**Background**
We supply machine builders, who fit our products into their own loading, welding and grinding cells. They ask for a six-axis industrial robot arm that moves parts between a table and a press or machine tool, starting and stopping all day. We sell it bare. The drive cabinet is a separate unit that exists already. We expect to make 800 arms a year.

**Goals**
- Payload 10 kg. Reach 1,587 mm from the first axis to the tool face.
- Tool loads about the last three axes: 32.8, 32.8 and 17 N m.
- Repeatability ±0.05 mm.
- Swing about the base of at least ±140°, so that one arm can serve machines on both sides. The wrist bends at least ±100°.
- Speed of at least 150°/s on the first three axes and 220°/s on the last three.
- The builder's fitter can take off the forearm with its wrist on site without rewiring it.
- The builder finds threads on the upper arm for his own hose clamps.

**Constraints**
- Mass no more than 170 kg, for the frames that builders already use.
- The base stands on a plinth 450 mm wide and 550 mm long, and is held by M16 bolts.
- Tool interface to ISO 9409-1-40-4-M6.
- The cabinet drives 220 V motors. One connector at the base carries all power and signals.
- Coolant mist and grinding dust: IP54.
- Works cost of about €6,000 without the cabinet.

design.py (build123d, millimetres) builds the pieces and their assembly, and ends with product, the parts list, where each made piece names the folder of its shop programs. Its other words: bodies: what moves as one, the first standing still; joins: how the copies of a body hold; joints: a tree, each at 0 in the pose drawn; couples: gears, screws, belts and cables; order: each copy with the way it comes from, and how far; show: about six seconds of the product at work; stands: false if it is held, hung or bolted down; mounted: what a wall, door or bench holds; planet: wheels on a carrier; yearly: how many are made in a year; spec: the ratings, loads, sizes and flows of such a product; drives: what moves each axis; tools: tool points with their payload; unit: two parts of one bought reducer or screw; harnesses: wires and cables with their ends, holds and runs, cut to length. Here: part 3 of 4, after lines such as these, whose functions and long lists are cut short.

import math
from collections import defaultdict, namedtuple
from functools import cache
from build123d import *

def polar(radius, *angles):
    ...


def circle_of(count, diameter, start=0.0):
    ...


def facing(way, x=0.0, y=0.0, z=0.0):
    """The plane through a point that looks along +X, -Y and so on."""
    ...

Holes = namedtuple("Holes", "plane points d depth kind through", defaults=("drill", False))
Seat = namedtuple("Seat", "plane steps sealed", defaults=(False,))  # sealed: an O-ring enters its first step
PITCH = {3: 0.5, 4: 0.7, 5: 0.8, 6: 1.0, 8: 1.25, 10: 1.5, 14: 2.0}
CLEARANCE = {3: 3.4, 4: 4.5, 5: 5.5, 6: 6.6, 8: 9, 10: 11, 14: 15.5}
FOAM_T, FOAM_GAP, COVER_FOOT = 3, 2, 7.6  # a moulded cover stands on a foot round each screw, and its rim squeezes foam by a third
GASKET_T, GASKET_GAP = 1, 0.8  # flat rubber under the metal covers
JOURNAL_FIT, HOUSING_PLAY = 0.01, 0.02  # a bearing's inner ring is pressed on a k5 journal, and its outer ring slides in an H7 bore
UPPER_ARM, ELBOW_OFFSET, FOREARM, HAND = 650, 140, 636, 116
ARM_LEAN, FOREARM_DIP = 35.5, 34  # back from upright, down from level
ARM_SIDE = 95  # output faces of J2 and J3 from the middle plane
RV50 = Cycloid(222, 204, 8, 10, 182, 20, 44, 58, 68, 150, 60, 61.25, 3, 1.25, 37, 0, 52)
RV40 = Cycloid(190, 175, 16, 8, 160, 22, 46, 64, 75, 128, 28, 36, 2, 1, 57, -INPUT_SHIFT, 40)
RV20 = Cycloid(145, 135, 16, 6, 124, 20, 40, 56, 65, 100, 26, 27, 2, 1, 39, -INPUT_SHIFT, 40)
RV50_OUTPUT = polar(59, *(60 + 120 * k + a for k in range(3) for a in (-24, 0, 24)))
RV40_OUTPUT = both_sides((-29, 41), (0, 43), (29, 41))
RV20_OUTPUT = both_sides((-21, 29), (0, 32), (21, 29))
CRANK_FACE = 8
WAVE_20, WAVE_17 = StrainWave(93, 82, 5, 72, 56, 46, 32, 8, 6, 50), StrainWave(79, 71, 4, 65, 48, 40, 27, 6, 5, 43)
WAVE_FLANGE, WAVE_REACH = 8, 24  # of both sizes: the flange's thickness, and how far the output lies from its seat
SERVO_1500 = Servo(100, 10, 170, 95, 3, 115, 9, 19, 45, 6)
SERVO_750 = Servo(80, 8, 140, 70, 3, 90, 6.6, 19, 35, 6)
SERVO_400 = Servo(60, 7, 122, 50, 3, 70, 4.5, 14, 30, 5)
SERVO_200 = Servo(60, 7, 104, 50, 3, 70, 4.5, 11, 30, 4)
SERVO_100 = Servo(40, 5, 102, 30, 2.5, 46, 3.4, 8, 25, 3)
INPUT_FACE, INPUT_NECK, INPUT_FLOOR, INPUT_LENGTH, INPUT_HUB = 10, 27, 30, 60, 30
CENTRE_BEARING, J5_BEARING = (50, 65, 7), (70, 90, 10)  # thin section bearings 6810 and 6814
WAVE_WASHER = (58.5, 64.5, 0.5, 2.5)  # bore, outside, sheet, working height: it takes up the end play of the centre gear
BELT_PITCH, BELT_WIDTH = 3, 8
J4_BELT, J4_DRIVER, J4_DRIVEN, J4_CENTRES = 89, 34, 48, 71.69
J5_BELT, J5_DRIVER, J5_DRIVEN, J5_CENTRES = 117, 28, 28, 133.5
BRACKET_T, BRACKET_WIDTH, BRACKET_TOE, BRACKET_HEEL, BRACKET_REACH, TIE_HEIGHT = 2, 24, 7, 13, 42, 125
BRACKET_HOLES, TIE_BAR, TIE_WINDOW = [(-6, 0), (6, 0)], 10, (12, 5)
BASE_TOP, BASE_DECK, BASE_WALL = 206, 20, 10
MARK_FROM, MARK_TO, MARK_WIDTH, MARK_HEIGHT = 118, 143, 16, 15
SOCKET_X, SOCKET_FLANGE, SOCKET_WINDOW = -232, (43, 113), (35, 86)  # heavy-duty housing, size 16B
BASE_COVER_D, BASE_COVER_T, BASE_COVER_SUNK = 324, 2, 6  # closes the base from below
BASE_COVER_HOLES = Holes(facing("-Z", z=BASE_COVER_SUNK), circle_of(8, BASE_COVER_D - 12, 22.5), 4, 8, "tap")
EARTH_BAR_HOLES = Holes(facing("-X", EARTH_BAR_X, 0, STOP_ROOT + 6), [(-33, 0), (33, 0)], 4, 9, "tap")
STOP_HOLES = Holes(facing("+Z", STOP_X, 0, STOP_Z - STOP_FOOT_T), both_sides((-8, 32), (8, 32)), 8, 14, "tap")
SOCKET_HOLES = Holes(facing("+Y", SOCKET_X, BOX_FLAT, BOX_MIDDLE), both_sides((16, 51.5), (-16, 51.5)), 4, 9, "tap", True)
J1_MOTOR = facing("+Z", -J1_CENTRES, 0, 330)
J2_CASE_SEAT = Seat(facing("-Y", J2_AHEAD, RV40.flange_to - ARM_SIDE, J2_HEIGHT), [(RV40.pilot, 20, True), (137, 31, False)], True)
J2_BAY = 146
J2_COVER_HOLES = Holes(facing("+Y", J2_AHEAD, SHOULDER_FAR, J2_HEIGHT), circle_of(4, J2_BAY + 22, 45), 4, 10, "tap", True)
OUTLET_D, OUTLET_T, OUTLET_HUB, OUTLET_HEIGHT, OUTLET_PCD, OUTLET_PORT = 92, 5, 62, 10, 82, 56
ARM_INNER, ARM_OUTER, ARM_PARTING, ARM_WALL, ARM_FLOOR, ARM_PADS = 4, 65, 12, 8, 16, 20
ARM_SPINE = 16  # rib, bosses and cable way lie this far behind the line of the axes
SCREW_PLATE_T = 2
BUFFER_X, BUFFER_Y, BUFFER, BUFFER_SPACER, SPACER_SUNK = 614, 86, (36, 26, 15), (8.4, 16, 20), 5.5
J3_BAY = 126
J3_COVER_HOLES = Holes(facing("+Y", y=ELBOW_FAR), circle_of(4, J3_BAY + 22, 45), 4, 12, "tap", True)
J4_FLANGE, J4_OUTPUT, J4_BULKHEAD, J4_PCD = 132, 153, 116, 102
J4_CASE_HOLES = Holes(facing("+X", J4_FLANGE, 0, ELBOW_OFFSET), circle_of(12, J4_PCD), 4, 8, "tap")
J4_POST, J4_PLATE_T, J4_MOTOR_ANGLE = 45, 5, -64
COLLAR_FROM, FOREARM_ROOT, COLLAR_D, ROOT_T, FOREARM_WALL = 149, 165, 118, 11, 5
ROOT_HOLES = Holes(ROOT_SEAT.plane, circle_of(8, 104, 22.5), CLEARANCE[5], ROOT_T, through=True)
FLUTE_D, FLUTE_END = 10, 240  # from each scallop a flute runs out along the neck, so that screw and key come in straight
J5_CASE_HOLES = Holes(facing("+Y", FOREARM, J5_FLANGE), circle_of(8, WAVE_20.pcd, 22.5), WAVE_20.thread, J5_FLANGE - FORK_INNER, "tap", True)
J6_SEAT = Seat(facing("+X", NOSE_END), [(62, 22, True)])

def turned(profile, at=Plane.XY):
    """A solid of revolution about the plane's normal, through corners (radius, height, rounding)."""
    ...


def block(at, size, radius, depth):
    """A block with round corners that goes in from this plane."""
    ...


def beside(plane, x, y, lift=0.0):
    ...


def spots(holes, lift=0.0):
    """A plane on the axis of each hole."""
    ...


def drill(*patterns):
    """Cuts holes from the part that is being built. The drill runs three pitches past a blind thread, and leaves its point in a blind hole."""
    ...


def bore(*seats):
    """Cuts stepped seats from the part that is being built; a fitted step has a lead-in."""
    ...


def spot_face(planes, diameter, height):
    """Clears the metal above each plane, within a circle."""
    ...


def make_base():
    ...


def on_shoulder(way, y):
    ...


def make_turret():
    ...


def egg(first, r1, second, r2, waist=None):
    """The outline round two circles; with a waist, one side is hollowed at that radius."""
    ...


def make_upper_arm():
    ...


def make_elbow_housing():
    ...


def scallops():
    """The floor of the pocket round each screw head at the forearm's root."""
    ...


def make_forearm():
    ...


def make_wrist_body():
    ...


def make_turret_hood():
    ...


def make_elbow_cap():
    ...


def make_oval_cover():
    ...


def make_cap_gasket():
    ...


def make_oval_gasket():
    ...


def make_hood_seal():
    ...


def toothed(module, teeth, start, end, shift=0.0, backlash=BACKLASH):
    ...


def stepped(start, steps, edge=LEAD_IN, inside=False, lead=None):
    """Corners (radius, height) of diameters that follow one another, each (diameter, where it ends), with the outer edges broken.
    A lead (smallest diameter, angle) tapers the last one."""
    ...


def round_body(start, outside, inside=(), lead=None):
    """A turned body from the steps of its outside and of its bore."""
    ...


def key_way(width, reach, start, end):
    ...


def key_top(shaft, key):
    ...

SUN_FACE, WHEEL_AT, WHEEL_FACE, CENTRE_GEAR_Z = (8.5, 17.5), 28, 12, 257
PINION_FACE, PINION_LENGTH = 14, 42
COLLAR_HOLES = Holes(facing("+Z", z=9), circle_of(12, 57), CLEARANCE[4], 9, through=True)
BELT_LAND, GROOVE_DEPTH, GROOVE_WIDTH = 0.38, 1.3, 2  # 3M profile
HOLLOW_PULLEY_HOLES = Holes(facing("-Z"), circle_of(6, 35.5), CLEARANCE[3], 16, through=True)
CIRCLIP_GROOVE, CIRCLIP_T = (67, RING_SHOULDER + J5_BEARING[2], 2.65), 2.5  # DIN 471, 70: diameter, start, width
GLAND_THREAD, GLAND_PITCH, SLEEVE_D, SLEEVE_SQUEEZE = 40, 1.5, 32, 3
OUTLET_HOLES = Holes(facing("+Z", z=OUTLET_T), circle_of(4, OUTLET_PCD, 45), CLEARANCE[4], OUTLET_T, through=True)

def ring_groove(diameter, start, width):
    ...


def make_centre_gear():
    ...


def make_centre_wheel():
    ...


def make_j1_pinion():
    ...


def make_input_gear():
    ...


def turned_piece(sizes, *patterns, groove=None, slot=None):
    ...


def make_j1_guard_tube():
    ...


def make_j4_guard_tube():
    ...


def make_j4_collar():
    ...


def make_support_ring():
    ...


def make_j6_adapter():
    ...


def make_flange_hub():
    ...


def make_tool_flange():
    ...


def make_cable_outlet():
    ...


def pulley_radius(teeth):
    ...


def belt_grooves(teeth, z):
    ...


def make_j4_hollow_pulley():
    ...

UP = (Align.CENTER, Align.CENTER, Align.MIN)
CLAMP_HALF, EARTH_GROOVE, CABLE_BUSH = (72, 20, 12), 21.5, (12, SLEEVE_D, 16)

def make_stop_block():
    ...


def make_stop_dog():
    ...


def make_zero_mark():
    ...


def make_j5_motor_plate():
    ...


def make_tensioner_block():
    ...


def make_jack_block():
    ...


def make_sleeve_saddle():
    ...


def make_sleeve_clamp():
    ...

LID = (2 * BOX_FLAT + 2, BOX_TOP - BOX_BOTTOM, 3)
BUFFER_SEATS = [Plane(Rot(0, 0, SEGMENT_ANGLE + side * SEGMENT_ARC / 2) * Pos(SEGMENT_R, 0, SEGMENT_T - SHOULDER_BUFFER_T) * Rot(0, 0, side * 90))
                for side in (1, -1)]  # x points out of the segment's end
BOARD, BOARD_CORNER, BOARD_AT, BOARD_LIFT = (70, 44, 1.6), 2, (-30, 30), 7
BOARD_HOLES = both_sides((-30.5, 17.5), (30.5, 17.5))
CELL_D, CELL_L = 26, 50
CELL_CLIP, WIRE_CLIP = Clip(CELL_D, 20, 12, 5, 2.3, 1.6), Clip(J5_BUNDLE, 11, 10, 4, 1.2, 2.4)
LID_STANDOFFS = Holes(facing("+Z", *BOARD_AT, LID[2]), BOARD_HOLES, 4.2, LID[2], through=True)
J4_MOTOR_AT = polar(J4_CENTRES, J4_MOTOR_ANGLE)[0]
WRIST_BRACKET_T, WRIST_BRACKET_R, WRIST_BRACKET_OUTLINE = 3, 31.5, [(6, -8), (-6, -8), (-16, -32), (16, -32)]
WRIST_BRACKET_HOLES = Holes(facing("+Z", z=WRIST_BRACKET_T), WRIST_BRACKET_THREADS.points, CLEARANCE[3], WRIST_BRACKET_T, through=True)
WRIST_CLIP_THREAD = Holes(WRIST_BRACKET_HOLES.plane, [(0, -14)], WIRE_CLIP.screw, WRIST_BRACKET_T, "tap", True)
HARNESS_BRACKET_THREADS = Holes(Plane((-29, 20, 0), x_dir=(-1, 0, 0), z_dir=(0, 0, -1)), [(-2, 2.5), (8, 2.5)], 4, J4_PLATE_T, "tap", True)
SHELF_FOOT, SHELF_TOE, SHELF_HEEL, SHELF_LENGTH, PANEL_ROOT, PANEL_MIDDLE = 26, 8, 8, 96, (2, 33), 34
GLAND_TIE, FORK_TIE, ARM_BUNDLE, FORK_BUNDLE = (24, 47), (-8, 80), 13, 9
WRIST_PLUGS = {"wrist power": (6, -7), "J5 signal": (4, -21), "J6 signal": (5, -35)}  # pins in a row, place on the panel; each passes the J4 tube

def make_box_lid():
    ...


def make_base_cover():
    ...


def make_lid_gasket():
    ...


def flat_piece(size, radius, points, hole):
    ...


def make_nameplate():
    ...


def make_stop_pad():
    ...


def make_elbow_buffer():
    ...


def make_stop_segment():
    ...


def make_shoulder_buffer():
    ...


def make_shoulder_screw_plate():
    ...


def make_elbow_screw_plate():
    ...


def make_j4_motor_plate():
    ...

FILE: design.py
def bent_strip(t, width, toe, heel, leg):
    """A foot on z = 0 and a leg that rises behind it."""
    with BuildPart() as strip:
        with BuildSketch(Plane.YZ):
            Polygon((toe, 0), (toe, t), (t - heel, t), (t - heel, leg), (-heel, leg), (-heel, 0), align=None)
            fillet(vertices().sort_by_distance((-heel, 0))[0], 2 * t)
            fillet(vertices().sort_by_distance((t - heel, t))[0], t)
        extrude(amount=width / 2, both=True)
    return strip.part


def gallows_arm():
    """The arm of a cable bracket, about the height of its tie; the tie goes through the window and round the bar beyond it."""
    length = BRACKET_WIDTH / 2 + BRACKET_REACH + TIE_BAR / 2
    with BuildSketch(mode=Mode.PRIVATE) as arm:
        with Locations(((BRACKET_WIDTH - length) / 2, 0)):
            RectangleRounded(length, BRACKET_WIDTH, 4)
        with Locations(((TIE_BAR + TIE_WINDOW[1]) / 2 - BRACKET_REACH, 0)):
            SlotOverall(*TIE_WINDOW, rotation=90, mode=Mode.SUBTRACT)
    return arm.sketch

def make_cable_bracket():
    with BuildPart() as bracket:
        add(bent_strip(BRACKET_T, BRACKET_WIDTH, BRACKET_TOE, BRACKET_HEEL, TIE_HEIGHT))
        extrude(facing("-Y", 0, -BRACKET_HEEL, TIE_HEIGHT) * gallows_arm(), -BRACKET_T)
        drill(Holes(facing("+Z", z=BRACKET_T), BRACKET_HOLES, CLEARANCE[5], BRACKET_T, through=True))
    return bracket.part


def harness_shelf():
    """The shelf of the harness bracket between its two bends, with a window beside each tie's bar."""
    half, (near, far), start, end = SHELF_FOOT / 2, PANEL_ROOT, 2 * BRACKET_T, SHELF_LENGTH - 2 * BRACKET_T
    arm = GLAND_TIE[1] - TIE_BAR / 2
    with BuildSketch(mode=Mode.PRIVATE) as shelf:
        Polygon((-half, start), (half, start), (half, arm), (far, arm), (far, end), (near, end), (near, end - 3), (-half, end - 3), align=None)
        fillet([v for v in shelf.vertices() if start + 1 < v.Y < end - 1], 2)
        with Locations(Pos(GLAND_TIE) * Pos(0, (TIE_BAR + TIE_WINDOW[1]) / 2), Pos(FORK_TIE) * Pos((TIE_BAR + TIE_WINDOW[1]) / 2, -2) * Rot(0, 0, 90)):
            SlotOverall(*TIE_WINDOW, mode=Mode.SUBTRACT)
    return shelf.sketch


def plug_panel():
    """The panel of the harness bracket, with the cut-outs into which the ears of Micro-Fit 3.0 housings snap."""
    (near, far), start, low, high = PANEL_ROOT, 2 * BRACKET_T - SHELF_HEEL, PANEL_MIDDLE - 15, PANEL_MIDDLE + 15
    with BuildSketch(mode=Mode.PRIVATE) as panel:
        Polygon((near, start), (far, start), (far, low), (8, high), (-43, high), (-43, low), (near, low), align=None)
        fillet([v for v in panel.vertices() if v.Y > start + 1], 3)
        for pins, x in WRIST_PLUGS.values():
            with Locations((x, PANEL_MIDDLE)):
                Rectangle(7.1, 3 * pins + 1.2, mode=Mode.SUBTRACT)
    return panel.sketch


def make_harness_bracket():
    t, (near, far) = BRACKET_T, PANEL_ROOT
    with BuildPart() as bracket:
        add(bent_strip(t, SHELF_FOOT, SHELF_TOE, SHELF_HEEL, 3 * t))
        extrude(facing("-Y", y=-SHELF_HEEL) * harness_shelf(), t, dir=(0, 1, 0))
        add(Pos((near + far) / 2, 0, SHELF_LENGTH) * Rot(0, 180, 0) * bent_strip(t, far - near, 0, SHELF_HEEL, 3 * t))
        extrude(Plane.XY.offset(SHELF_LENGTH) * plug_panel(), t, dir=(0, 0, -1))
        drill(Holes(facing("+Z", z=t), HARNESS_BRACKET_THREADS.points, CLEARANCE[4], t, through=True))
    return bracket.part


def make_wrist_bracket():
    with BuildPart() as bracket:
        with BuildSketch():
            Polygon(*WRIST_BRACKET_OUTLINE, align=None)
            Circle(WRIST_BRACKET_R, mode=Mode.INTERSECT)
            fillet(vertices(), 2)
        extrude(amount=WRIST_BRACKET_T)
        drill(WRIST_BRACKET_HOLES, WRIST_CLIP_THREAD)
    return bracket.part


def make_battery_board():
    return flat_piece(BOARD, BOARD_CORNER, BOARD_HOLES, 3.2)


# Spun covers over the motors on the far side: bore, depth
SHOULDER_CAN, ELBOW_CAN, CAN_T = (J2_BAY, 147), (J3_BAY, 90), 1.5


def can_profile(bore_d, depth, skin=0.0):
    """The inside of a cover from its crown to its rim, or the outside if skin is the sheet's thickness."""
    return [(0, -skin), (bore_d / 2 + skin, -skin, 14 + skin), (bore_d / 2 + skin, depth - skin, 5 - skin), (bore_d / 2 + 17, depth - skin)]


def can_holes(bore_d, depth):
    return Holes(facing("+Z", z=depth), circle_of(4, bore_d + 22, 45), CLEARANCE[4], CAN_T, through=True)


def motor_can(sizes):
    with BuildPart() as can:
        add(turned(can_profile(*sizes) + can_profile(*sizes, CAN_T)[::-1]))
        drill(can_holes(*sizes))
    return can.part


def make_shoulder_motor_cover():
    return motor_can(SHOULDER_CAN)


def make_elbow_motor_cover():
    return motor_can(ELBOW_CAN)


def ring_gasket(bore_d, od, points):
    with BuildPart() as gasket:
        with BuildSketch():
            Circle(od / 2)
            Circle(bore_d / 2, mode=Mode.SUBTRACT)
            with Locations(*points):
                Circle(CLEARANCE[4] / 2, mode=Mode.SUBTRACT)
        extrude(amount=GASKET_T)
    return gasket.part


def make_shoulder_cover_gasket():
    return ring_gasket(J2_BAY + 10, J2_BAY + 34, J2_COVER_HOLES.points)


def make_elbow_cover_gasket():
    return ring_gasket(J3_BAY + 10, J3_BAY + 34, J3_COVER_HOLES.points)


def make_base_gasket():
    return ring_gasket(BASE_COVER_D - 24, BASE_COVER_D, BASE_COVER_HOLES.points)


def make_outlet_gasket():
    return ring_gasket(OUTLET_PCD - 14, OUTLET_D + 1, OUTLET_HOLES.points)


# Bought units. Servomotors: flange on z = 0, shaft along +z, sockets toward +x.

SERVO_SECTIONS = {"stator": (-0.58, 1), "brake": (-0.82, -0.58), "encoder": (-1, -0.82)}  # shares of the length
SOCKET_RISE, SOCKET_BLOCK, SOCKET_CAVITY = 2, (18, 13), (14.2, 10)


def servo_sockets(m):
    """The mouths of the power socket and of the encoder socket; those of the two large motors look along the flank toward the shaft."""
    if m.square >= 80:
        return [Plane((m.square / 2 + 6, y, z), x_dir=(0, 1, 0), z_dir=(0, 0, 1)) for y, z in ((-10, -0.68 * m.length), (10, -0.84 * m.length))]
    return [facing("+X", m.square / 2 + SOCKET_RISE, 0, z) for z in ((-50, -74) if m is SERVO_100 else (-0.7 * m.length, -0.91 * m.length))]


def rotor_steps(m, gap=0.0):
    """Encoder disc, brake disc, magnets and journals, from the rear."""
    steps = [(0.5 * m.square, -0.93), (m.shaft, -0.73), (0.5 * m.square, -0.67), (m.shaft, -0.5), (0.52 * m.square, -0.13)]
    return [(d + 2 * gap, share * m.length + (gap if d > m.shaft else -gap)) for d, share in steps] + [(m.shaft + 5 + 2 * gap, 4)]


@cache
def servo_case(m):
    s = m.square
    with BuildPart() as case:
        with BuildSketch():
            Rectangle(s, s)
            Circle(0.67 * s, mode=Mode.INTERSECT)
            with Locations(*circle_of(4, m.pcd, 45)):
                Circle(m.hole / 2, mode=Mode.SUBTRACT)
        extrude(amount=-m.flange)
        with BuildSketch(Plane.XY.offset(-m.flange)):
            Rectangle(s, s)
            with Locations(*circle_of(4, m.pcd + 2 * m.hole, 45)):  # flutes for the screws
                Circle(2 * m.hole, mode=Mode.SUBTRACT)
        extrude(amount=m.flange - 0.82 * m.length)
        add(round_body(-m.length, [(0.84 * s, -m.flange)]))
        add(round_body(-1, [(m.spigot - 0.03, m.spigot_h)]))
        for mouth in servo_sockets(m):
            add(block(mouth, SOCKET_BLOCK, 1, min(12, 0.2 * s)))
            if mouth.z_dir.Z:
                add(block(beside(mouth, 0, 12), SOCKET_BLOCK, 1, 12))
            add(block(mouth, SOCKET_CAVITY, 0.5, min(9, 0.16 * s)), mode=Mode.SUBTRACT)
        add(round_body(-0.96 * m.length - 0.3, rotor_steps(m, 0.3)), mode=Mode.SUBTRACT)
    return case.part


def make_servo_section(m, name):
    with BuildPart() as section:
        add(servo_case(m))
        split(bisect_by=Plane.XY.offset(SERVO_SECTIONS[name][0] * m.length))
        split(bisect_by=Plane.XY.offset(SERVO_SECTIONS[name][1] * m.length), keep=Keep.BOTTOM)
    return section.part


def shaft_thread(m):
    return Holes(facing("+Z", z=m.shaft_l), [(0, 0)], *((6, 16) if m.shaft > 14 else (3, 8)), "tap")


def make_servo_rotor(m):
    with BuildPart() as rotor:
        add(round_body(-0.96 * m.length, rotor_steps(m) + [(m.shaft - 0.02, m.shaft_l)]))
        add(key_way(m.key - 0.02, key_top(m.shaft, m.key), 0.35 * m.shaft_l, m.shaft_l - 7))
        drill(shaft_thread(m))
    return rotor.part


# Cycloidal reducers: output face on z = 0, motor toward +z. The discs are drawn as one ring with the pins and the case

MAIN_BALL, CRANK_JOURNAL, DISC_T, DISC_REACH = 10, 14, 8, 12


def main_races(rv):
    return 18, rv.case_to - 8


def discs_at(rv):
    return rv.case_to - 31


def face_rings(rv):
    """Bores of the O-rings in the output face."""
    return {RV50: (66, 140), RV40: (120,), RV20: (90,)}[rv]


def output_threads(rv):
    points, thread = {RV50: (RV50_OUTPUT, 10), RV40: (RV40_OUTPUT, 14), RV20: (RV20_OUTPUT, 10)}[rv]
    return Holes(facing("-Z"), points, thread, 1.7 * thread, "tap")


def make_cycloid_case(rv):
    with BuildPart() as case:
        add(round_body(5, [(rv.pilot - 0.03, rv.flange_from), (rv.od, rv.flange_to), (rv.pilot - 0.03, rv.case_to)],
                       [(rv.output + 12, 11), (rv.output + 0.6, discs_at(rv)), (2 * (rv.crank_r + DISC_REACH), discs_at(rv) + 2 * DISC_T),
                        (rv.output + 0.6, rv.case_to)]))
        add(ring_groove(rv.pilot - 3, rv.flange_to + 6, 2.8), mode=Mode.SUBTRACT)
        with Locations(*((0, 0, z) for z in main_races(rv))):
            Torus(rv.output / 2, MAIN_BALL / 2 + 0.05, mode=Mode.SUBTRACT)
        drill(Holes(facing("+Z", z=rv.flange_to), circle_of(rv.bolts, rv.pcd), CLEARANCE[rv.thread], rv.flange_to - rv.flange_from, through=True))
    return case.part


def make_cycloid_carrier(rv):
    top = rv.length - CRANK_FACE - 1
    with BuildPart() as carrier:
        add(round_body(0, [(rv.output - 0.03, top)],
                       [(rv.bore, top - 8), (CENTRE_BEARING[1] + HOUSING_PLAY, top)] if rv is RV50 else [(rv.bore, top)]))
        for r in (d / 2 for d in face_rings(rv)):
            add(turned([(r - 0.4, 0), (r + 2.4, 0), (r + 2.4, 1.5), (r - 0.4, 1.5)]), mode=Mode.SUBTRACT)
        with Locations(*((0, 0, z) for z in main_races(rv))):
            Torus(rv.output / 2, MAIN_BALL / 2 + 0.05, mode=Mode.SUBTRACT)
        with PolarLocations(rv.crank_r, rv.cranks):  # grease passes the cranks' roller bearings, which are open to the output face
            Cylinder(CRANK_JOURNAL / 2 + 0.1, top, align=UP, mode=Mode.SUBTRACT)
            Cylinder(7.5 if rv is RV50 else 11, 5, align=UP, mode=Mode.SUBTRACT)
        with BuildSketch(Plane.XY.offset(discs_at(rv) - 0.2)):
            Circle(rv.output)
            Circle(rv.crank_r + DISC_REACH - 1, mode=Mode.SUBTRACT)
            with PolarLocations(rv.crank_r, rv.cranks):
                Circle(DISC_REACH)
        extrude(amount=2 * DISC_T + 0.4, mode=Mode.SUBTRACT)
        drill(output_threads(rv))
    return carrier.part


def make_cycloid_crank(rv):
    with BuildPart() as crank:
        add(round_body(6, [(CRANK_JOURNAL, rv.length)]))
        with Locations((1.2, 0, discs_at(rv)), (-1.2, 0, discs_at(rv) + DISC_T)):  # an eccentric for each disc
            Cylinder(10, DISC_T, align=UP)
        add(toothed(rv.module, rv.teeth, rv.length - CRANK_FACE, rv.length, rv.shift))
    return crank.part


def make_ball_row(circle, ball, count):
    with BuildPart() as balls:
        with PolarLocations(circle / 2, count):
            Sphere(ball / 2)
    return balls.part


# Strain wave units: the flange's seat on z = 0

J4_OUTPUT_THREADS = Holes(facing("+Z", z=J4_OUTPUT - J4_FLANGE), COLLAR_HOLES.points, 4, 9, "tap")
J4_INPUT_THREADS = Holes(facing("-Z", z=-33.5), HOLLOW_PULLEY_HOLES.points, 3, 5, "tap", True)
J5_INPUT_SHAFT, J5_INPUT_KEY = 10, 3


def make_j4_reducer_housing():
    return turned_piece((-27.5, [(89.97, 0), (110, 9), (90, 16)], [(35.6, 2), (76.6, 16)]),
                        Holes(facing("+Z", z=9), J4_CASE_HOLES.points, CLEARANCE[4], 9, through=True))


def make_j4_reducer_output():
    return turned_piece((2.3, [(75.97, J4_OUTPUT - J4_FLANGE)], [(35.6, J4_OUTPUT - J4_FLANGE)]), J4_OUTPUT_THREADS)


def make_j4_reducer_input():
    return turned_piece((-33.5, [(41.97, -27.8), (35, 20)], [(29, 20)]), J4_INPUT_THREADS)


def make_wrist_reducer_housing(w, pilot_height, mouth, fluted=False):
    end, bolts = WAVE_FLANGE + pilot_height, circle_of(8, w.pcd, 22.5)
    with BuildPart() as housing:
        add(round_body(-20, [(w.pilot - 0.03, 0), (w.od, WAVE_FLANGE), (w.input_pilot - 0.03, end)],
                       [(w.output + 0.6, -9), (w.generator + 0.6, 5.3), (mouth, end)]))
        drill(Holes(facing("+Z", z=WAVE_FLANGE), bolts, CLEARANCE[w.thread], WAVE_FLANGE, through=True))
        if fluted:  # room for the screw heads
            spot_face([facing("-Z", x, y) for x, y in bolts], 13, 21)
    return housing.part


def wave_threads(w):
    return Holes(facing("-Z", z=-WAVE_REACH), circle_of(w.output_bolts, w.output_pcd, 180 / w.output_bolts), w.output_thread, 10, "tap")


def make_wrist_reducer_output(w):
    with BuildPart() as output:
        add(round_body(-WAVE_REACH, [(w.output - 0.03, -8.7), (w.generator, -5.3)]))
        bore(Seat(facing("+Z", z=-5.3), [(16, 10.5, False)]))
        drill(wave_threads(w))
    return output.part


def make_j5_reducer_input():
    with BuildPart() as shaft:
        add(round_body(-5, [(WAVE_20.generator, 5), (J5_INPUT_SHAFT - 0.02, 33)]))
        add(key_way(J5_INPUT_KEY - 0.02, key_top(J5_INPUT_SHAFT, J5_INPUT_KEY), 15, 29))
    return shaft.part


def make_j6_wave_generator():
    with BuildPart() as generator:
        add(round_body(-18, [(14, -16), (40, -9), (14, 3)], [(8, 0), (3.4, 3)]))
        add(key_way(3, key_top(8, 3) + 0.2, -18, -5), mode=Mode.SUBTRACT)
    return generator.part


# Belts, pulleys, bearings, seals and fittings

LIP_SQUEEZE, SEAL_FIT = 0.6, 0.2  # the lip on its shaft, a side; the rubber jacket in its bore, across
PULLEY_HUB, PULLEY_FLANGE, PULLEY_FACE = 7.5, 1.2, 9.3
PULLEY_MIDDLE = PULLEY_HUB + PULLEY_FLANGE + PULLEY_FACE / 2


def pulley_thread(bore_d):
    return Holes(facing("+Y", 0, bore_d / 2 + 5, PULLEY_HUB / 2), [(0, 0)], 4, 5, "tap", True)


def make_pulley(teeth, bore_d, key):
    od, face = 2 * (pulley_radius(teeth) - BELT_LAND), PULLEY_HUB + PULLEY_FLANGE
    length = face + PULLEY_FACE + PULLEY_FLANGE
    with BuildPart() as pulley:
        add(round_body(0, [(bore_d + 10, PULLEY_HUB), (od + 4.5, face), (od, face + PULLEY_FACE), (od + 4.5, length)], [(bore_d, length)]))
        extrude(belt_grooves(teeth, face), PULLEY_FACE, mode=Mode.SUBTRACT)
        add(key_way(key, key_top(bore_d, key) + 0.2, 0, length), mode=Mode.SUBTRACT)
        drill(pulley_thread(bore_d))
    return pulley.part


def belt_point(r1, r2, centres, s, h):
    """The point that lies s along the loop and h outside its pitch line."""
    a = math.asin((r1 - r2) / centres)
    run, wrap = centres * math.cos(a), r2 * (math.pi - 2 * a)
    if s < run:
        return (r1 + h) * math.sin(a) + s * math.cos(a), (r1 + h) * math.cos(a) - s * math.sin(a)
    if s < run + wrap:
        t = math.pi / 2 - a - (s - run) / r2
        return centres + (r2 + h) * math.cos(t), (r2 + h) * math.sin(t)
    s -= run + wrap
    if s < run:
        return centres + (r2 + h) * math.sin(a) - s * math.cos(a), -(r2 + h) * math.cos(a) - s * math.sin(a)
    t = a - math.pi / 2 - (s - run) / r1
    return (r1 + h) * math.cos(t), (r1 + h) * math.sin(t)


def make_belt(teeth, driver, driven, centres):
    r1, r2 = pulley_radius(driver), pulley_radius(driven)
    tooth = [(-1, 0), (-0.5, 1.1), (0.5, 1.1), (1, 0)]
    with BuildPart() as belt:
        with BuildSketch():
            add(egg((0, 0), r1 + 0.8, (centres, 0), r2 + 0.8))
            Polygon(*[belt_point(r1, r2, centres, (k + 0.5) * BELT_PITCH + u, -BELT_LAND - h) for k in range(teeth) for u, h in tooth][::-1],
                    align=None, mode=Mode.SUBTRACT)
        extrude(amount=BELT_WIDTH)
    return belt.part


def make_bearing_ring(bore_d, od, width, outer):
    circle, ball = (bore_d + od) / 2, (od - bore_d) / 4
    with BuildPart() as ring:
        add(round_body(0, [(od, width)], [(circle + 0.4, width)]) if outer else round_body(0, [(circle - 0.4, width)], [(bore_d, width)]))
        with Locations((0, 0, width / 2)):
            Torus(circle / 2, 0.51 * ball, mode=Mode.SUBTRACT)
    return ring.part


def make_shaft_seal(shaft, od, width):
    r, h = shaft / 2 - LIP_SQUEEZE, (od + SEAL_FIT - shaft) / 2 + LIP_SQUEEZE
    section = [(0.93, 0), (1, 0.1), (1, 0.9), (0.93, 1), (0.74, 1), (0.72, 0.28), (0.3, 0.28), (0.3, 0.95), (0.2, 0.95), (0, 0.72), (0.18, 0.28),
               (0.2, 0)]
    with BuildPart() as seal:
        add(turned([(r + a * h, b * width) for a, b in section]))
    return seal.part


def make_o_ring(bore_d, cord):
    with BuildPart() as ring:
        Torus((bore_d + cord) / 2, cord / 2)
    return ring.part


def make_ring(bore_d, od, height):
    with BuildPart() as ring:
        Cylinder(od / 2, height, align=UP)
        Hole(bore_d / 2)
    return ring.part


def make_circlip():
    with BuildPart() as clip:
        with BuildSketch():
            with Locations((-1, 0)):
                Circle(CIRCLIP_GROOVE[0] / 2 + 5)
            Circle(CIRCLIP_GROOVE[0] / 2, mode=Mode.SUBTRACT)
            Rectangle(40, 6, align=(Align.MIN, Align.CENTER), mode=Mode.SUBTRACT)
        extrude(amount=CIRCLIP_T)
    return clip.part


def make_wave_washer():
    bore_d, od, sheet, height = WAVE_WASHER
    inner, outer = (Edge.make_spline([(*polar(d / 2, a)[0], (height - sheet) * math.cos(math.radians(2 * a)) ** 2) for a in range(0, 360, 9)],
                                     periodic=True) for d in (bore_d, od))
    with BuildPart() as washer:
        extrude(Face.make_surface_from_curves(inner, outer), sheet, dir=(0, 0, 1))
    return washer.part


def make_dowel(d, length):
    with BuildPart() as pin:
        add(turned(stepped(0, [(d, length)], 0.1 * d) + [(0, length), (0, 0)]))
    return pin.part


CAP_HEADS = {3: (5.5, 2.5), 4: (7, 3), 5: (8.5, 4), 6: (10, 5), 8: (13, 6), 10: (16, 8), 14: (21, 12)}  # diameter, key
BUTTON_HEADS = {3: (5.7, 2), 4: (7.6, 2.5), 5: (9.5, 3), 6: (10.5, 4)}


def make_screw(standard, d, length):
    with BuildPart() as screw:
        shank = [(0, -length), (0.4 * d, -length), (d / 2, 0.1 * d - length), (d / 2, 0)]
        if standard == "ISO4017":
            add(turned(shank + [(0, 0)]))
            with BuildSketch():
                RegularPolygon(3.5, 6, major_radius=False, rotation=30)
            extrude(amount=0.7 * d)
            return screw.part
        if standard == "ISO4762":
            (head, key), top = CAP_HEADS[d], d
            add(turned(shank + [(head / 2, 0), (head / 2, 0.9 * d), (head / 2 - 0.1 * d, top), (0, top)]))
        elif standard == "ISO7380":
            (head, key), top = BUTTON_HEADS[d], 0.55 * d
            add(turned(shank + [(head / 2, 0), (head / 2, 0.15 * top), (0.4 * head, 0.7 * top), (0.23 * head, top), (0, top)]))
        elif standard == "DIN908":
            key, top = 5, 3
            add(turned(shank + [(7, 0), (7, 2.5), (6.5, top), (0, top)]))
        else:
            key, top = d / 2, 0
            add(turned(shank + [(0, 0)]))
        with BuildSketch(Plane.XY.offset(top)):
            RegularPolygon(key / 2, 6, major_radius=False)
        extrude(amount=-0.6 * key, mode=Mode.SUBTRACT)
    return screw.part


POST_THREAD = Holes(facing("+Z", z=J4_POST), [(0, 0)], 5, 10, "tap")
STANDOFF_THREAD = Holes(facing("+Z", z=LID[2] + BOARD_LIFT), [(0, 0)], 3, 4, "tap")
GLAND_HEIGHT = 20


def make_standoff():
    with BuildPart() as standoff:
        Cylinder(LID_STANDOFFS.d / 2, LID[2] + BOARD_LIFT, align=UP)
        drill(STANDOFF_THREAD)
    return standoff.part


def make_stud(d, length):
    with BuildPart() as stud:
        add(turned([(0, 0), (d / 2, 0), (d / 2, length - 0.6), (d / 2 - 0.6, length), (0, length)]))
    return stud.part


def make_lock_nut():
    with BuildPart() as nut:
        with BuildSketch():
            RegularPolygon(4, 6, major_radius=False)
        extrude(amount=4.7)
        add(turned([(0, 4.7), (3.75, 4.7), (3.2, 6.2), (0, 6.2)]))
        Hole(2.5)
    return nut.part


def make_post():
    with BuildPart() as post:
        with BuildSketch():
            RegularPolygon(4, 6, major_radius=False)
        extrude(amount=J4_POST)
        add(round_body(-8, [(5, 1)]))
        drill(POST_THREAD)
    return post.part


def make_gland():
    with BuildPart() as gland:
        with BuildSketch():
            Circle(28.5)
            with PolarLocations(38, 8):  # hollows for the fingers
                Circle(12.5, mode=Mode.SUBTRACT)
            fillet(vertices(), 4)
        extrude(amount=14)
        add(turned([(0, -12), (GLAND_THREAD / 2, -12), (GLAND_THREAD / 2, 1), (24, 1), (24, GLAND_HEIGHT, 3), (0, GLAND_HEIGHT)]))
        Hole((SLEEVE_D - SLEEVE_SQUEEZE) / 2)  # with its nut tight
    return gland.part


def make_port_plug():
    with BuildPart() as plug:
        add(round_body(-8, [(8, 0), (13, 7), (17, 18)]))
    return plug.part


EARTH_BAR, EARTH_WAYS, EARTH_PITCH = (76, 9, 9), 8, 7
EARTH_ENTRY = facing("+Y", 0, EARTH_BAR[1] / 2, EARTH_BAR[2] / 2)


def make_earth_bar():
    with BuildPart() as bar:
        add(flat_piece(EARTH_BAR, 1, EARTH_BAR_HOLES.points, CLEARANCE[4]))
        with Locations(EARTH_ENTRY), GridLocations(EARTH_PITCH, 0, EARTH_WAYS, 1):
            Hole(2, 7)
        with Locations((0, 0, EARTH_BAR[2])), GridLocations(EARTH_PITCH, 0, EARTH_WAYS, 1):  # clamping screws
            Cylinder(2.5, 3, align=UP)
    return bar.part


def make_socket_housing():
    with BuildPart() as housing:
        add(flat_piece((*SOCKET_FLANGE, 4), 4, SOCKET_HOLES.points, CLEARANCE[4]))
        add(block(facing("+Z", z=27), (SOCKET_FLANGE[0], 93), 5, 24))
        for side in (1, -1):  # latch levers
            with BuildSketch(Plane.YZ.offset(-SOCKET_FLANGE[0] / 2 - 2)):
                add(egg((side * 24, 14), 6, (side * 34, 24), 8))
            extrude(amount=SOCKET_FLANGE[0] + 4)
        add(block(facing("+Z", z=40), (34, 84), 2, 40), mode=Mode.SUBTRACT)
    return housing.part


def make_socket_insert():
    with BuildPart() as insert:
        add(block(facing("+Z", z=24), (34, 84), 2, 24))
        with Locations((0, 0, 24)), GridLocations(4.6, 6, 6, 12):
            Hole(1.2, 8)
    return insert.part


def make_cell():
    with BuildPart() as cell:
        add(round_body(-CELL_L / 2, [(CELL_D, CELL_L / 2)]))
    return cell.part


def make_p_clip(c):
    with BuildPart() as clip:
        with BuildSketch(Plane.YZ):
            with Locations((c.screw + 1, 0)):
                Rectangle(c.reach + c.screw + 1, c.legs, align=(Align.MAX, Align.MIN))
            with Locations((-c.reach, c.bore / 2 + c.band)):
                Circle(c.bore / 2 + c.band)
                Circle(c.bore / 2, mode=Mode.SUBTRACT)
        extrude(amount=c.width / 2, both=True)
        Hole(CLEARANCE[c.screw] / 2)
    return clip.part


# The parts list: what each piece is, and the function that draws it

RED, BLACK, COVER_BLACK = "#d9142e paint", "#1c1c1e paint", "#232426 plastic"
PIECES, SHAPES = {}, {}


def made(name, maker, material, finish, **more):
    PIECES[name], SHAPES[name] = {"folder": maker.__name__.removeprefix("make_"), "material": material, "finish": finish, **more}, maker


def bought(name, sold_as, maker, *sizes, tapped=None, **more):
    PIECES[name], SHAPES[name] = {"bought": sold_as, **more}, lambda: maker(*sizes)
    if tapped:
        PIECES[name].setdefault("threads", []).extend(
            {"male": False, "d": tapped.d, "pitch": PITCH[tapped.d], "from": list(at.origin), "to": list(at.origin - at.z_dir * tapped.depth)}
            for at in spots(tapped))
    return name


def stud(d, pitch, length):
    return [{"male": True, "d": d, "pitch": pitch, "from": [0, 0, 0], "to": [0, 0, -length]}]


GEAR_STEEL, ALUMINIUM, CAST_ALUMINIUM = "case-hardening steel 16MnCr5", "aluminium 6061-T6", "aluminium A356"
made("Base", make_base, "cast iron", BLACK)
made("Turret", make_turret, "cast iron", RED)
made("Upper arm", make_upper_arm, CAST_ALUMINIUM, RED)
made("Elbow housing", make_elbow_housing, CAST_ALUMINIUM, RED)
made("Forearm", make_forearm, CAST_ALUMINIUM, RED)
made("Wrist body", make_wrist_body, CAST_ALUMINIUM, RED)
made("Turret hood", make_turret_hood, "ABS V0", COVER_BLACK)
made("Elbow cap", make_elbow_cap, "ABS V0", COVER_BLACK)
made("Oval cover", make_oval_cover, "ABS V0", "#36383b plastic")
made("Shoulder motor cover", make_shoulder_motor_cover, "aluminium 1050-H14", BLACK)
made("Elbow motor cover", make_elbow_motor_cover, "aluminium 1050-H14", BLACK)
made("Centre gear", make_centre_gear, GEAR_STEEL, "steel")
made("Centre wheel", make_centre_wheel, GEAR_STEEL, "steel")
made("J1 pinion", make_j1_pinion, GEAR_STEEL, "steel")
made("Input gear", make_input_gear, GEAR_STEEL, "steel")
made("J1 guard tube", make_j1_guard_tube, "steel C45", "blackened steel")
made("J4 guard tube", make_j4_guard_tube, ALUMINIUM, "aluminium")
made("J4 collar", make_j4_collar, ALUMINIUM, BLACK)
made("J4 hollow pulley", make_j4_hollow_pulley, ALUMINIUM, "aluminium")
made("Support ring", make_support_ring, "steel C45", "blackened steel")
made("J6 adapter", make_j6_adapter, ALUMINIUM, RED)
made("Flange hub", make_flange_hub, "steel C45", "blackened steel")
made("Tool flange", make_tool_flange, "steel C45", "blackened steel")
made("Cable outlet", make_cable_outlet, ALUMINIUM, BLACK)
made("Stop dog", make_stop_dog, "steel C45", RED)
made("Stop segment", make_stop_segment, "structural steel S355", RED)
made("Stop block", make_stop_block, "alloy steel 42CrMo4", "blackened steel")
made("Zero mark", make_zero_mark, "mild steel S235", "blackened steel")
made("J5 motor plate", make_j5_motor_plate, ALUMINIUM, "aluminium")
made("Tensioner block", make_tensioner_block, ALUMINIUM, "aluminium")
made("Jack block", make_jack_block, ALUMINIUM, "aluminium")
made("Sleeve saddle", make_sleeve_saddle, ALUMINIUM, "aluminium")
made("Sleeve clamp", make_sleeve_clamp, ALUMINIUM, "aluminium")
made("Box lid", make_box_lid, "steel DC01", BLACK)
made("Base cover", make_base_cover, "steel DC01", "zinc steel")
made("Base gasket", make_base_gasket, "rubber NBR", "black rubber")
made("Lid gasket", make_lid_gasket, "rubber NBR", "black rubber")
made("Shoulder cover gasket", make_shoulder_cover_gasket, "rubber NBR", "black rubber")
made("Elbow cover gasket", make_elbow_cover_gasket, "rubber NBR", "black rubber")
made("Outlet gasket", make_outlet_gasket, "rubber NBR", "black rubber")
made("Cap gasket", make_cap_gasket, "foam", "black rubber")
made("Oval gasket", make_oval_gasket, "foam", "black rubber")
made("Nameplate", make_nameplate, "aluminium 5052-H32", "#3a3a3c paint")
made("Stop pad", make_stop_pad, "rubber NBR", "#d9cc55 plastic")
made("Elbow buffer", make_elbow_buffer, "rubber NBR", "black rubber")
made("Shoulder buffer", make_shoulder_buffer, "rubber NBR", "black rubber")
made("J4 motor plate", make_j4_motor_plate, "mild steel S235", "zinc steel")
made("Shoulder screw plate", make_shoulder_screw_plate, "steel C45", "blackened steel")
made("Elbow screw plate", make_elbow_screw_plate, "steel C45", "blackened steel")
made("Cable bracket", make_cable_bracket, "steel DC01", "zinc steel")
made("Harness bracket", make_harness_bracket, "steel DC01", "zinc steel")
made("Wrist bracket", make_wrist_bracket, "steel DC01", "zinc steel")
made("Battery board", make_battery_board, "FR4", "green plastic")

STEEL, RUBBER = {"material": "alloy steel", "finish": "steel"}, {"material": "rubber NBR", "finish": "black rubber"}
SERVOS = {SERVO_1500: (1500, 4.77, 6100), SERVO_750: (750, 2.39, 3100), SERVO_400: (400, 1.27, 1650), SERVO_200: (200, 0.64, 1250),
          SERVO_100: (100, 0.32, 620)}  # W, N m, g
for motor, (watts, torque, grams) in SERVOS.items():
    sold = f"AC servomotor 220 V {watts} W, {torque} N m at 3000 rpm, 5000 rpm at most, flange {motor.square}, with shaft seal, key, 24 V spring brake and multi-turn absolute encoder"
    for name, share, finish in (("stator", 0.55, BLACK), ("brake", 0.2, "dark grey paint"), ("encoder", 0.05, "black plastic")):
        bought(f"Servo {watts} W {name}", sold, make_servo_section, motor, name, material="aluminium", finish=finish, grams=share * grams)
    bought(f"Servo {watts} W rotor", sold, make_servo_rotor, motor, tapped=shaft_thread(motor), grams=0.2 * grams, **STEEL)

# The torques of a cycloidal reducer: what it bears for 6,000 hours at 15 rpm, the same at 5 rpm, and at each start and stop
for axis, rv, sold, grams in (("J1", RV50, "cycloidal reducer RV-50C, hollow, 32.54 to 1, 490 N m, 681 when slow, 1225 at peak", 14600),
                              ("J2", RV40, "cycloidal reducer RV-40E, 153 to 1, 412 N m, 572 when slow, 1029 at peak", 9300),
                              ("J3", RV20, "cycloidal reducer RV-20E, 105 to 1, 167 N m, 231 when slow, 412 at peak", 4700)):
    bought(f"{axis} reducer case", sold, make_cycloid_case, rv, grams=0.4 * grams, **STEEL)
    bought(f"{axis} reducer carrier", sold, make_cycloid_carrier, rv, tapped=output_threads(rv), grams=0.52 * grams, **STEEL)
    bought(f"{axis} reducer crank", sold, make_cycloid_crank, rv, grams=0.05 * grams / rv.cranks, **STEEL)
    bought(f"{axis} main bearing balls", sold, make_ball_row, rv.output, MAIN_BALL, 20, **STEEL)
    bought(f"{axis} reducer seal", sold, make_shaft_seal, rv.output, rv.output + 12, 6, grams=0.002 * grams, **RUBBER)

J4_UNIT = "strain wave reducer, hollow unit 25, 50 to 1, 39 N m, bore 29, with crossed roller bearing"
J5_UNIT = "strain wave reducer, unit 20 with input shaft, 100 to 1, 40 N m, 82 at peak, with crossed roller bearing"
J6_UNIT = "strain wave reducer, unit 17, 80 to 1, 22 N m, 43 at peak, with crossed roller bearing"
bought("J4 reducer housing", J4_UNIT, make_j4_reducer_housing, grams=1350, **STEEL)
bought("J4 reducer output", J4_UNIT, make_j4_reducer_output, tapped=J4_OUTPUT_THREADS, grams=420, **STEEL)
bought("J4 reducer input", J4_UNIT, make_j4_reducer_input, tapped=J4_INPUT_THREADS, grams=200, **STEEL)
bought("J5 reducer housing", J5_UNIT, make_wrist_reducer_housing, WAVE_20, 4, J5_INPUT_SHAFT + 0.6, grams=660, **STEEL)
bought("J5 reducer output", J5_UNIT, make_wrist_reducer_output, WAVE_20, tapped=wave_threads(WAVE_20), grams=210, **STEEL)
bought("J5 reducer input", J5_UNIT, make_j5_reducer_input, grams=150, **STEEL)
bought("J6 reducer housing", J6_UNIT, make_wrist_reducer_housing, WAVE_17, 2.5, 41, True, grams=460, material="alloy steel", finish="blackened steel")
bought("J6 reducer output", J6_UNIT, make_wrist_reducer_output, WAVE_17, tapped=wave_threads(WAVE_17), grams=160, **STEEL)
bought("J6 wave generator", J6_UNIT, make_j6_wave_generator, grams=65, **STEEL)

PULLEYS = {"J4 motor pulley": (J4_DRIVER, SERVO_400.shaft, SERVO_400.key), "J5 motor pulley": (J5_DRIVER, SERVO_200.shaft, SERVO_200.key),
           "J5 reducer pulley": (J5_DRIVEN, J5_INPUT_SHAFT, J5_INPUT_KEY)}
for name, sizes in PULLEYS.items():
    bought(name, f"timing pulley HTD 3M, {sizes[0]} teeth, 8 mm belt, bore {sizes[1]}, keyway", make_pulley, *sizes, tapped=pulley_thread(sizes[1]),
           material="aluminium 6061", finish="aluminium")
for name, sizes in (("J4 belt", (J4_BELT, J4_DRIVER, J4_DRIVEN, J4_CENTRES)), ("J5 belt", (J5_BELT, J5_DRIVER, J5_DRIVEN, J5_CENTRES))):
    bought(name, f"timing belt round-tooth 3 mm, 8 wide, endless, {3 * sizes[0]} long, {sizes[0]} teeth", make_belt, *sizes, grams=6, flexible=True,
           **RUBBER)
BEARINGS = {"Centre gear bearing": CENTRE_BEARING, "J5 bearing": J5_BEARING}
for name, (bore_d, od, width) in BEARINGS.items():
    sold = f"thin section bearing {bore_d} x {od} x {width}, radial, sealed"
    bought(f"{name} outer ring", sold, make_bearing_ring, bore_d, od, width, True, material="bearing steel", finish="steel")
    bought(f"{name} inner ring", sold, make_bearing_ring, bore_d, od, width, False, material="bearing steel", finish="steel")
    bought(f"{name} balls", sold, make_ball_row, (bore_d + od) / 2, (od - bore_d) / 4, 20, material="bearing steel", finish="steel")
bought("Guard tube seal", "rotary shaft seal 40 x 55 x 7, type A, nbr", make_shaft_seal, 40, 55, 7, grams=18, **RUBBER)
bought("Input gear seal", "rotary shaft seal 30 x 47 x 7, type A, nbr", make_shaft_seal, INPUT_HUB, 47, 7, grams=16, **RUBBER)
bought("Circlip", "shaft circlip DIN 471 70 x 2.5, groove 67 x 2.65", make_circlip, material="spring steel", finish="blackened steel", flexible=True)
bought("Wave washer", "wave washer for a bearing bore of 65, 58.5 x 64.5 x 0.5, free height 4", make_wave_washer, material="spring steel",
       finish="blackened steel", flexible=True)
bought("Shaft end washer", "shaft end washer 6.4 x 25 x 4", make_ring, 6.4, 25, 4, material="steel", finish="zinc steel")
bought("Buffer washer", "large or penny washer ISO7093 M8, 24 x 2, zinc steel", make_ring, 8.4, 24, 2, material="steel", finish="zinc steel")
bought("Buffer spacer", "spacer sleeve 8.4 x 16 x 20, steel", make_ring, *BUFFER_SPACER, material="steel", finish="zinc steel")
WASHERS = {4: (4.3, 9, 0.8), 5: (5.3, 10, 1)}
for d, sizes in WASHERS.items():
    bought(f"Washer M{d}", f"ISO7089 M{d}", make_ring, *sizes)
# Standoffs and studs are clinched into the lid and close their holes; their flush heads are not drawn
bought("Board standoff", "self-clinching standoff with a closed end, M3, 10 long, steel", make_standoff, tapped=STANDOFF_THREAD, material="steel",
       finish="zinc steel")
bought("Lid stud", "STUD M5x12", make_stud, 5, 12)
bought("Lock nut M5", "ISO7040 M5", make_lock_nut)

bought("Hood seal", "self-adhesive closed-cell foam tape, 3 thick, cut to length", make_hood_seal, material="foam", finish="black rubber")
bought("J4 post", "male-female hexagon standoff M5 x 45 + 8, 8 across flats, steel", make_post, tapped=POST_THREAD, threads=stud(5, 0.8, 8),
       material="steel", finish="zinc steel")
bought("Sleeve gland", "cable gland M40 x 1.5, nylon, clamps 22 to 32", make_gland, threads=stud(GLAND_THREAD, GLAND_PITCH, 12), material="PA6",
       finish="white plastic")
bought("Cable bush", "slit rubber sealing bush for a cable gland, 12 x 32 x 16", make_ring, *CABLE_BUSH, material="rubber NBR",
       finish="light grey plastic")
for name, sold in (("Breather", "breather plug M8 with relief valve"), ("Drain plug", "magnetic drain plug M8 with a knurled head")):
    bought(name, sold, make_port_plug, threads=stud(8, 1.25, 8), material="steel", finish="blackened steel", grams=12)
bought("Grease plug", "screw plug DIN908 M10x1, steel, hexagon socket 5", make_screw, "DIN908", 10, 8, threads=stud(10, 1, 8),
       material="mild steel S235", finish="zinc steel")
bought("Taper plug", "taper thread plug DIN906 M10x1, steel, hexagon socket 5, precoated with thread sealant", make_screw, "DIN906", 10, 8,
       threads=stud(10, 1, 8), material="mild steel S235", finish="zinc steel")
SEALING_RINGS = {8: (8.2, 11.4, 1), 10: (10.2, 13.4, 1)}
for d, sizes in SEALING_RINGS.items():
    bought(f"Sealing ring M{d}", f"sealing washer DIN 7603 A {d} x {d + 3.5} x 1, soft copper", make_ring, *sizes, material="copper", finish="copper")
bought("Earth bar", "earth terminal bar, brass, 8 screw terminals to 6 mm2, two M4 fixing holes", make_earth_bar, material="brass", finish="brass")
SOCKET = "heavy-duty connector 16B, bulkhead housing with its gasket, two latches and a crimp insert of 72 poles and leading PE, 250 V 10 A"
bought("Socket housing", SOCKET, make_socket_housing, material="aluminium", finish="grey paint", grams=170)
bought("Socket insert", SOCKET, make_socket_insert, material="PC", finish="light grey plastic", grams=110)
bought("Backup cell", "lithium cell ER26500 3.6 V 8.5 Ah with leads", make_cell, material="steel", finish="#1f6fb5 plastic", grams=55)
bought("Cell clip", "pipe clip DIN 3016-1, 26 x 12, steel with rubber lining, for M5", make_p_clip, CELL_CLIP, material="steel", finish="zinc steel", grams=16)
bought("Wire clip", "cable clip, P shape, nylon, for a bundle of 6 and an M4 screw", make_p_clip, WIRE_CLIP, material="PA6", finish="black plastic")


# Where each copy sits, on which body, and the order in which the copies go together.
# Cap screws are of class 12.9 and go in with thread locker, and the reducers' faces get liquid gasket round their screws.
# J1, J2 and J3 are filled with grease through their plugs. These three compounds are not drawn

PLACES, BODIES, JOINS = defaultdict(list), defaultdict(list), []
WORLD, FLIP = Location(), Rot(180, 0, 0)


def direction(place, way=(0, 0, 1)):
    return [round(v, 6) for v in (place * Pos(*way)).position - place.position]


def point(place, *at):
    return [round(v, 3) for v in (place * Pos(*at)).position]


def on(frame, plane, lift=0.0, turn=0.0):
    return frame * plane.location * Pos(0, 0, lift) * Rot(0, 0, turn)


def fit(piece, body, place):
    PLACES[piece].append(place)
    BODIES[body].append(f"{piece}-{len(PLACES[piece])}")
    return BODIES[body][-1]


def put(copies, place=None, travel=0.0):
    """A step in which the copies come down the z axis of a place, or up it if the travel is negative."""
    step = {"put": [copies] if isinstance(copies, str) else list(copies)}
    return step | {"from": direction(place, (0, 0, math.copysign(1, travel))), "travel": abs(travel)} if place else step


def mount(piece, body, place, travel=0.0):
    return put(fit(piece, body, place), place if travel else None, travel)


def group(name, *steps):
    return {"group": name, "steps": list(steps)}


def screws(d, length, body, frame, holes, lift, standard="ISO4762", reverse=False, travel=0.0):
    """A screw in each hole, its head so far above the holes' plane; reversed ones come from the far end."""
    kind = {"ISO4762": "Screw", "ISO7380": "Button screw", "ISO4026": "Set screw", "ISO4017": "Bolt"}[standard]
    piece = bought(f"{kind} M{d}x{length}", f"{standard} M{d}x{length}", make_screw, standard, d, length, finish="zinc steel")
    places = [on(frame, at, lift) * (FLIP if reverse else WORLD) for at in spots(holes)]
    return put([fit(piece, body, place) for place in places], places[0], travel or length + 1)


def washered_screws(d, length, body, frame, holes, lift):
    washers = [fit(f"Washer M{d}", body, on(frame, at, lift)) for at in spots(holes)]
    return [put(washers, on(frame, holes.plane), 5), screws(d, length, body, frame, holes, lift + WASHERS[d][2])]


def gasket(piece, body, place, travel=10):
    """A gasket is drawn at its free thickness, half as far into each of its two faces as they squeeze it."""
    squeeze = FOAM_T - FOAM_GAP if PIECES[piece]["material"] == "foam" else GASKET_T - GASKET_GAP
    return mount(piece, body, place * Pos(0, 0, -squeeze / 2), travel)


def plugs(body, frame, holes, piece="Grease plug"):
    """Each plug tightens on a soft copper ring, which lies on a milled face."""
    rings = [fit(f"Sealing ring M{holes.d}", body, on(frame, at)) for at in spots(holes)]
    heads = [fit(piece, body, on(frame, at, SEALING_RINGS[holes.d][2])) for at in spots(holes)]
    return [put(rings, on(frame, holes.plane), 10), put(heads, on(frame, holes.plane), 10)]


def o_ring(bore_d, cord, body, place, travel, stretch=0):
    """It is drawn as fitted. A ring that is bought smaller by the stretch clings to its groove."""
    sold = f"O-ring NBR 70, cord {cord}, bore {bore_d - stretch}, stretched to {bore_d}" if stretch else f"ORING {bore_d}x{cord}"
    return mount(bought(f"Ring seal {bore_d}x{cord}", sold, make_o_ring, bore_d, cord, **RUBBER), body, place, travel)


def pressed(piece, body, place, travel, into):
    step = mount(piece, body, place, travel)
    JOINS.append([step["put"][0], into, "press"])
    return step


def dowel(d, length, body, place, into):
    return pressed(bought(f"Dowel {d}x{length}", f"ISO2338 {d}x{length}", make_dowel, d, length), body, place, length + 5, into)


def bearing(name, outer_body, inner_body, place, travel, shaft):
    """A bearing is pressed onto its shaft by its inner ring."""
    copies = [fit(f"{name} outer ring", outer_body, place), fit(f"{name} inner ring", inner_body, place),
              fit(f"{name} balls", outer_body, place * Pos(0, 0, BEARINGS[name][2] / 2))]
    JOINS.append([copies[1], shaft, "press"])
    return put(copies, place, travel)


MOTORS = {}


def servo(axis, m, body, place, rotor_turn=0.0, travel=0.0):
    name = f"Servo {SERVOS[m][0]} W"
    copies = {part: fit(f"{name} {part}", body, place) for part in SERVO_SECTIONS}
    copies["rotor"] = fit(f"{name} rotor", f"{axis} rotor", place * Rot(0, 0, rotor_turn))
    MOTORS[axis] = (m, place, copies)
    return put(copies.values(), place if travel else None, travel)


def crank_places(rv, carrier, sun_teeth):
    turns = [360 * k / rv.cranks for k in range(rv.cranks)]
    return [carrier * Rot(0, 0, a) * Pos(rv.crank_r, 0, 0) * Rot(0, 0, 180 + (180 + a * sun_teeth) / rv.teeth) for a in turns]


def cycloid(axis, rv, case_body, carrier_body, frame, holes, carrier, sun_teeth, *bench_steps):
    """A reducer gets its O-rings on the bench, and goes into its seat."""
    case = on(frame, holes.plane, rv.flange_to, math.degrees(math.atan2(*holes.points[0][::-1]))) * FLIP
    copies = [fit(f"{axis} reducer case", case_body, case), fit(f"{axis} reducer carrier", carrier_body, carrier),
              fit(f"{axis} reducer seal", case_body, case * Pos(0, 0, 5))]
    copies += [fit(f"{axis} main bearing balls", case_body, case * Pos(0, 0, z)) for z in main_races(rv)]
    copies += [fit(f"{axis} reducer crank", f"{axis} crank {k}", place) for k, place in enumerate(crank_places(rv, carrier, sun_teeth), 1)]
    return [group(f"{axis} reducer", put(copies), o_ring(rv.pilot - 3, 2, case_body, case * Pos(0, 0, rv.flange_to + 7.4), 25, 2),
                  *(o_ring(d, 2, carrier_body, carrier * Pos(0, 0, 0.75), -5) for d in face_rings(rv)), *bench_steps),
            put(f"@{axis} reducer", case, -90)]


def case_screws(rv, length, body, frame, holes):
    return screws(rv.thread, length, body, frame, holes, rv.flange_to - rv.flange_from)


def geared_servo(axis, m, body, frame, seat, holes, carrier, housing, screw_length):
    """The seal goes into the housing; the motor gets its input gear and follows."""
    place = on(frame, seat.plane, 0, 180) * FLIP
    gear = Plane(point(place, 0, 0, m.shaft_l + INPUT_FLOOR), x_dir=direction(carrier, (1, 0, 0)), z_dir=direction(carrier)).location
    turn = Vector(direction(place, (1, 0, 0))).get_signed_angle(Vector(direction(carrier, (1, 0, 0))), Vector(direction(place)))
    return [pressed("Input gear seal", body, place * Pos(0, 0, seat.steps[1][1] - 7), -100, housing),
            group(f"{axis} motor", servo(axis, m, body, place, turn), mount("Input gear", f"{axis} rotor", gear, -40),
                  screws(6, 40, f"{axis} rotor", place, shaft_thread(m), INPUT_FLOOR)),
            put(f"@{axis} motor", place, -150), screws(holes.d, screw_length, body, frame, holes, m.flange)]


def pulley(name, body, place):
    return [mount(name, body, place, 30), screws(4, 5, body, place, pulley_thread(PULLEYS[name][1]), 0, "ISO4026")]


def belt(name, body, pulley_place):
    # An endless belt comes in hanging on the motor's pulley, and is led over the other while the motor is slid toward it
    return put(fit(name, body, pulley_place * Pos(0, 0, PULLEY_MIDDLE - BELT_WIDTH / 2))) | {"in_place": "threaded"}


def bracket(body, frame, holes, length=10):
    return [mount("Cable bracket", body, on(frame, holes.plane), 200), screws(5, length, body, frame, holes, BRACKET_T)]


def cable_bush(body, middle, holder):
    """It is opened at its slit and laid round the wires, which it seals and grips once its gland or clamp is tight; it is drawn at its free size."""
    copy = fit("Cable bush", body, middle * Pos(0, 0, -CABLE_BUSH[2] / 2))
    JOINS.append([copy, f"{holder}-{len(PLACES[holder])}", "clamp"])
    return put(copy, middle, 20)


def outlet(body, frame, holes, turn=0.0):
    place, gland = on(frame, holes.plane, 0, turn), on(frame, holes.plane, GASKET_GAP + OUTLET_HEIGHT, turn)
    return [gasket("Outlet gasket", body, place), mount("Cable outlet", body, place * Pos(0, 0, GASKET_GAP), 10),
            screws(4, 12, body, frame, holes, GASKET_GAP + OUTLET_T),
            mount("Sleeve gland", body, gland, 15), cable_bush(body, gland * Pos(0, 0, GLAND_HEIGHT / 2), "Sleeve gland")]


def motor_cover(name, sizes, body, frame, holes):
    place = on(frame, holes.plane)
    return [gasket(f"{name} cover gasket", body, place, sizes[1]),
            mount(f"{name} motor cover", body, place * Pos(0, 0, GASKET_GAP + sizes[1]) * FLIP, -sizes[1]),
            screws(4, 10, body, frame, holes, GASKET_GAP + CAN_T)]


def elbow_buffer(holes):
    """The screw clamps a steel spacer, which is let into the arm and takes the blow that comes through the rubber."""
    place, height = on(ARM, holes.plane), BUFFER_SPACER[2]
    return [mount("Buffer spacer", "upper arm", place, 10), mount("Elbow buffer", "upper arm", place * Pos(0, 0, SPACER_SUNK), 20),
            mount("Buffer washer", "upper arm", place * Pos(0, 0, height), 5),
            screws(8, 35, "upper arm", ARM, holes, height + 2)]


def shoulder_buffers():
    """Each is pushed into its keyway in the segment, and bonded to its floor."""
    buffers = [fit("Shoulder buffer", "turret", on(SEGMENT_AT, seat)) for seat in BUFFER_SEATS]
    JOINS.extend([copy, "Stop segment-1", "glue"] for copy in buffers)
    return put(buffers, SEGMENT_AT, 20)


def sleeve_clamp(x, *slide):
    """Saddle and cap go down into a pocket of the upper arm and slide into the mouth of its cable way."""
    eye = on(ARM, facing("+X", x - CLAMP_HALF[2] / 2, ARM_SPINE, ARM_OUTER - ARM_WALL - CLAMP_HALF[1]))
    path = {"path": [direction(ARM, move) for move in (*slide, (0, 0, 70))]}
    halves = [put(fit(piece, "upper arm", eye * Rot(0, 0, turn) * Pos(0, -CLAMP_HALF[1] / 2, 0))) | path
              for piece, turn in (("Sleeve clamp", 0), ("Sleeve saddle", 180))]
    return [*halves, cable_bush("upper arm", eye * Pos(0, 0, CLAMP_HALF[2] / 2) * (FLIP if slide[0][0] < 0 else WORLD), "Sleeve clamp")]


def output_screws(plate, d, length, holes):
    """Two rows of three screws hold the upper arm to a reducer; steel plates spread their load on the aluminium."""
    plates = [fit(plate, "upper arm", ARM * Pos(holes.plane.origin.X, 0, ARM_PADS) * Rot(0, 0, turn)) for turn in (0, 180)]
    return [put(plates, ARM, 60), screws(d, length, "upper arm", ARM, holes, -ARM_PADS - SCREW_PLATE_T, reverse=True)]


def root_screws():
    """Each is brought up beside the forearm's neck, and runs down its flute."""
    step = screws(5, 20, "forearm", FORE, ROOT_HOLES, -ROOT_T, reverse=True)
    return [put(copy) | {"path": [direction(FORE, move) for move in ((FLUTE_END - FOREARM_ROOT, 0, 0), floor.z_dir * 40)]}
            for copy, floor in zip(step["put"], scallops())]


J1_CARRIER = Pos(0, 0, BASE_TOP)
ARM = on(WORLD, on_shoulder("-Y", -ARM_SIDE), 0, 90 + ARM_LEAN)
J2_CARRIER, J3_CARRIER = ARM * FLIP, ARM * Pos(UPPER_ARM, 0, 0) * FLIP
ELBOW = Pos(*point(ARM, UPPER_ARM, 0, -ARM_SIDE)) * Rot(0, FOREARM_DIP, 0)
FORE = ELBOW * Pos(0, 0, ELBOW_OFFSET)
WRIST = FORE * Pos(FOREARM, 0, 0) * Rot(0, 90 - FOREARM_DIP, 0)
J4_AT, J5_AT, J6_AT = on(FORE, facing("+X", J4_FLANGE)), on(FORE, J5_CASE_HOLES.plane), on(WRIST, J6_SEAT.plane)
STOP_AT, MARK_AT, SOCKET_AT = on(WORLD, STOP_HOLES.plane), Pos((MARK_FROM + MARK_TO) / 2, 0, BASE_TOP - MARK_HEIGHT), on(WORLD, SOCKET_HOLES.plane)
J1_MOTOR_PLACE = on(WORLD, J1_MOTOR) * FLIP
CENTRE_WHEEL_AT = Pos(0, 0, CENTRE_GEAR_Z + WHEEL_AT)
PINION_AT = on(WORLD, J1_MOTOR, -4 - PINION_LENGTH, 180)
SEGMENT_AT = on(WORLD, J2_CASE_SEAT.plane, RV40.flange_to - RV40.flange_from)
COLLAR_AT = J4_AT * Pos(0, 0, J4_OUTPUT - J4_FLANGE)
J4_PLATE_AT = J4_AT * Pos(0, 0, J4_BULKHEAD - J4_FLANGE - J4_POST - J4_PLATE_T)
J4_MOTOR_PLACE = J4_PLATE_AT * Pos(*J4_MOTOR_AT) * Rot(0, 0, 90)
J4_INPUT_AT, J5_ROTOR_TURN = J4_AT * Rot(0, 0, 180 / J4_DRIVEN), 180 / J5_DRIVER  # half a tooth, to meet their belts
J4_PULLEY_AT = J4_INPUT_AT * Pos(0, 0, J4_INPUT_THREADS.plane.origin.Z - HOLLOW_PULLEY_HOLES.depth)
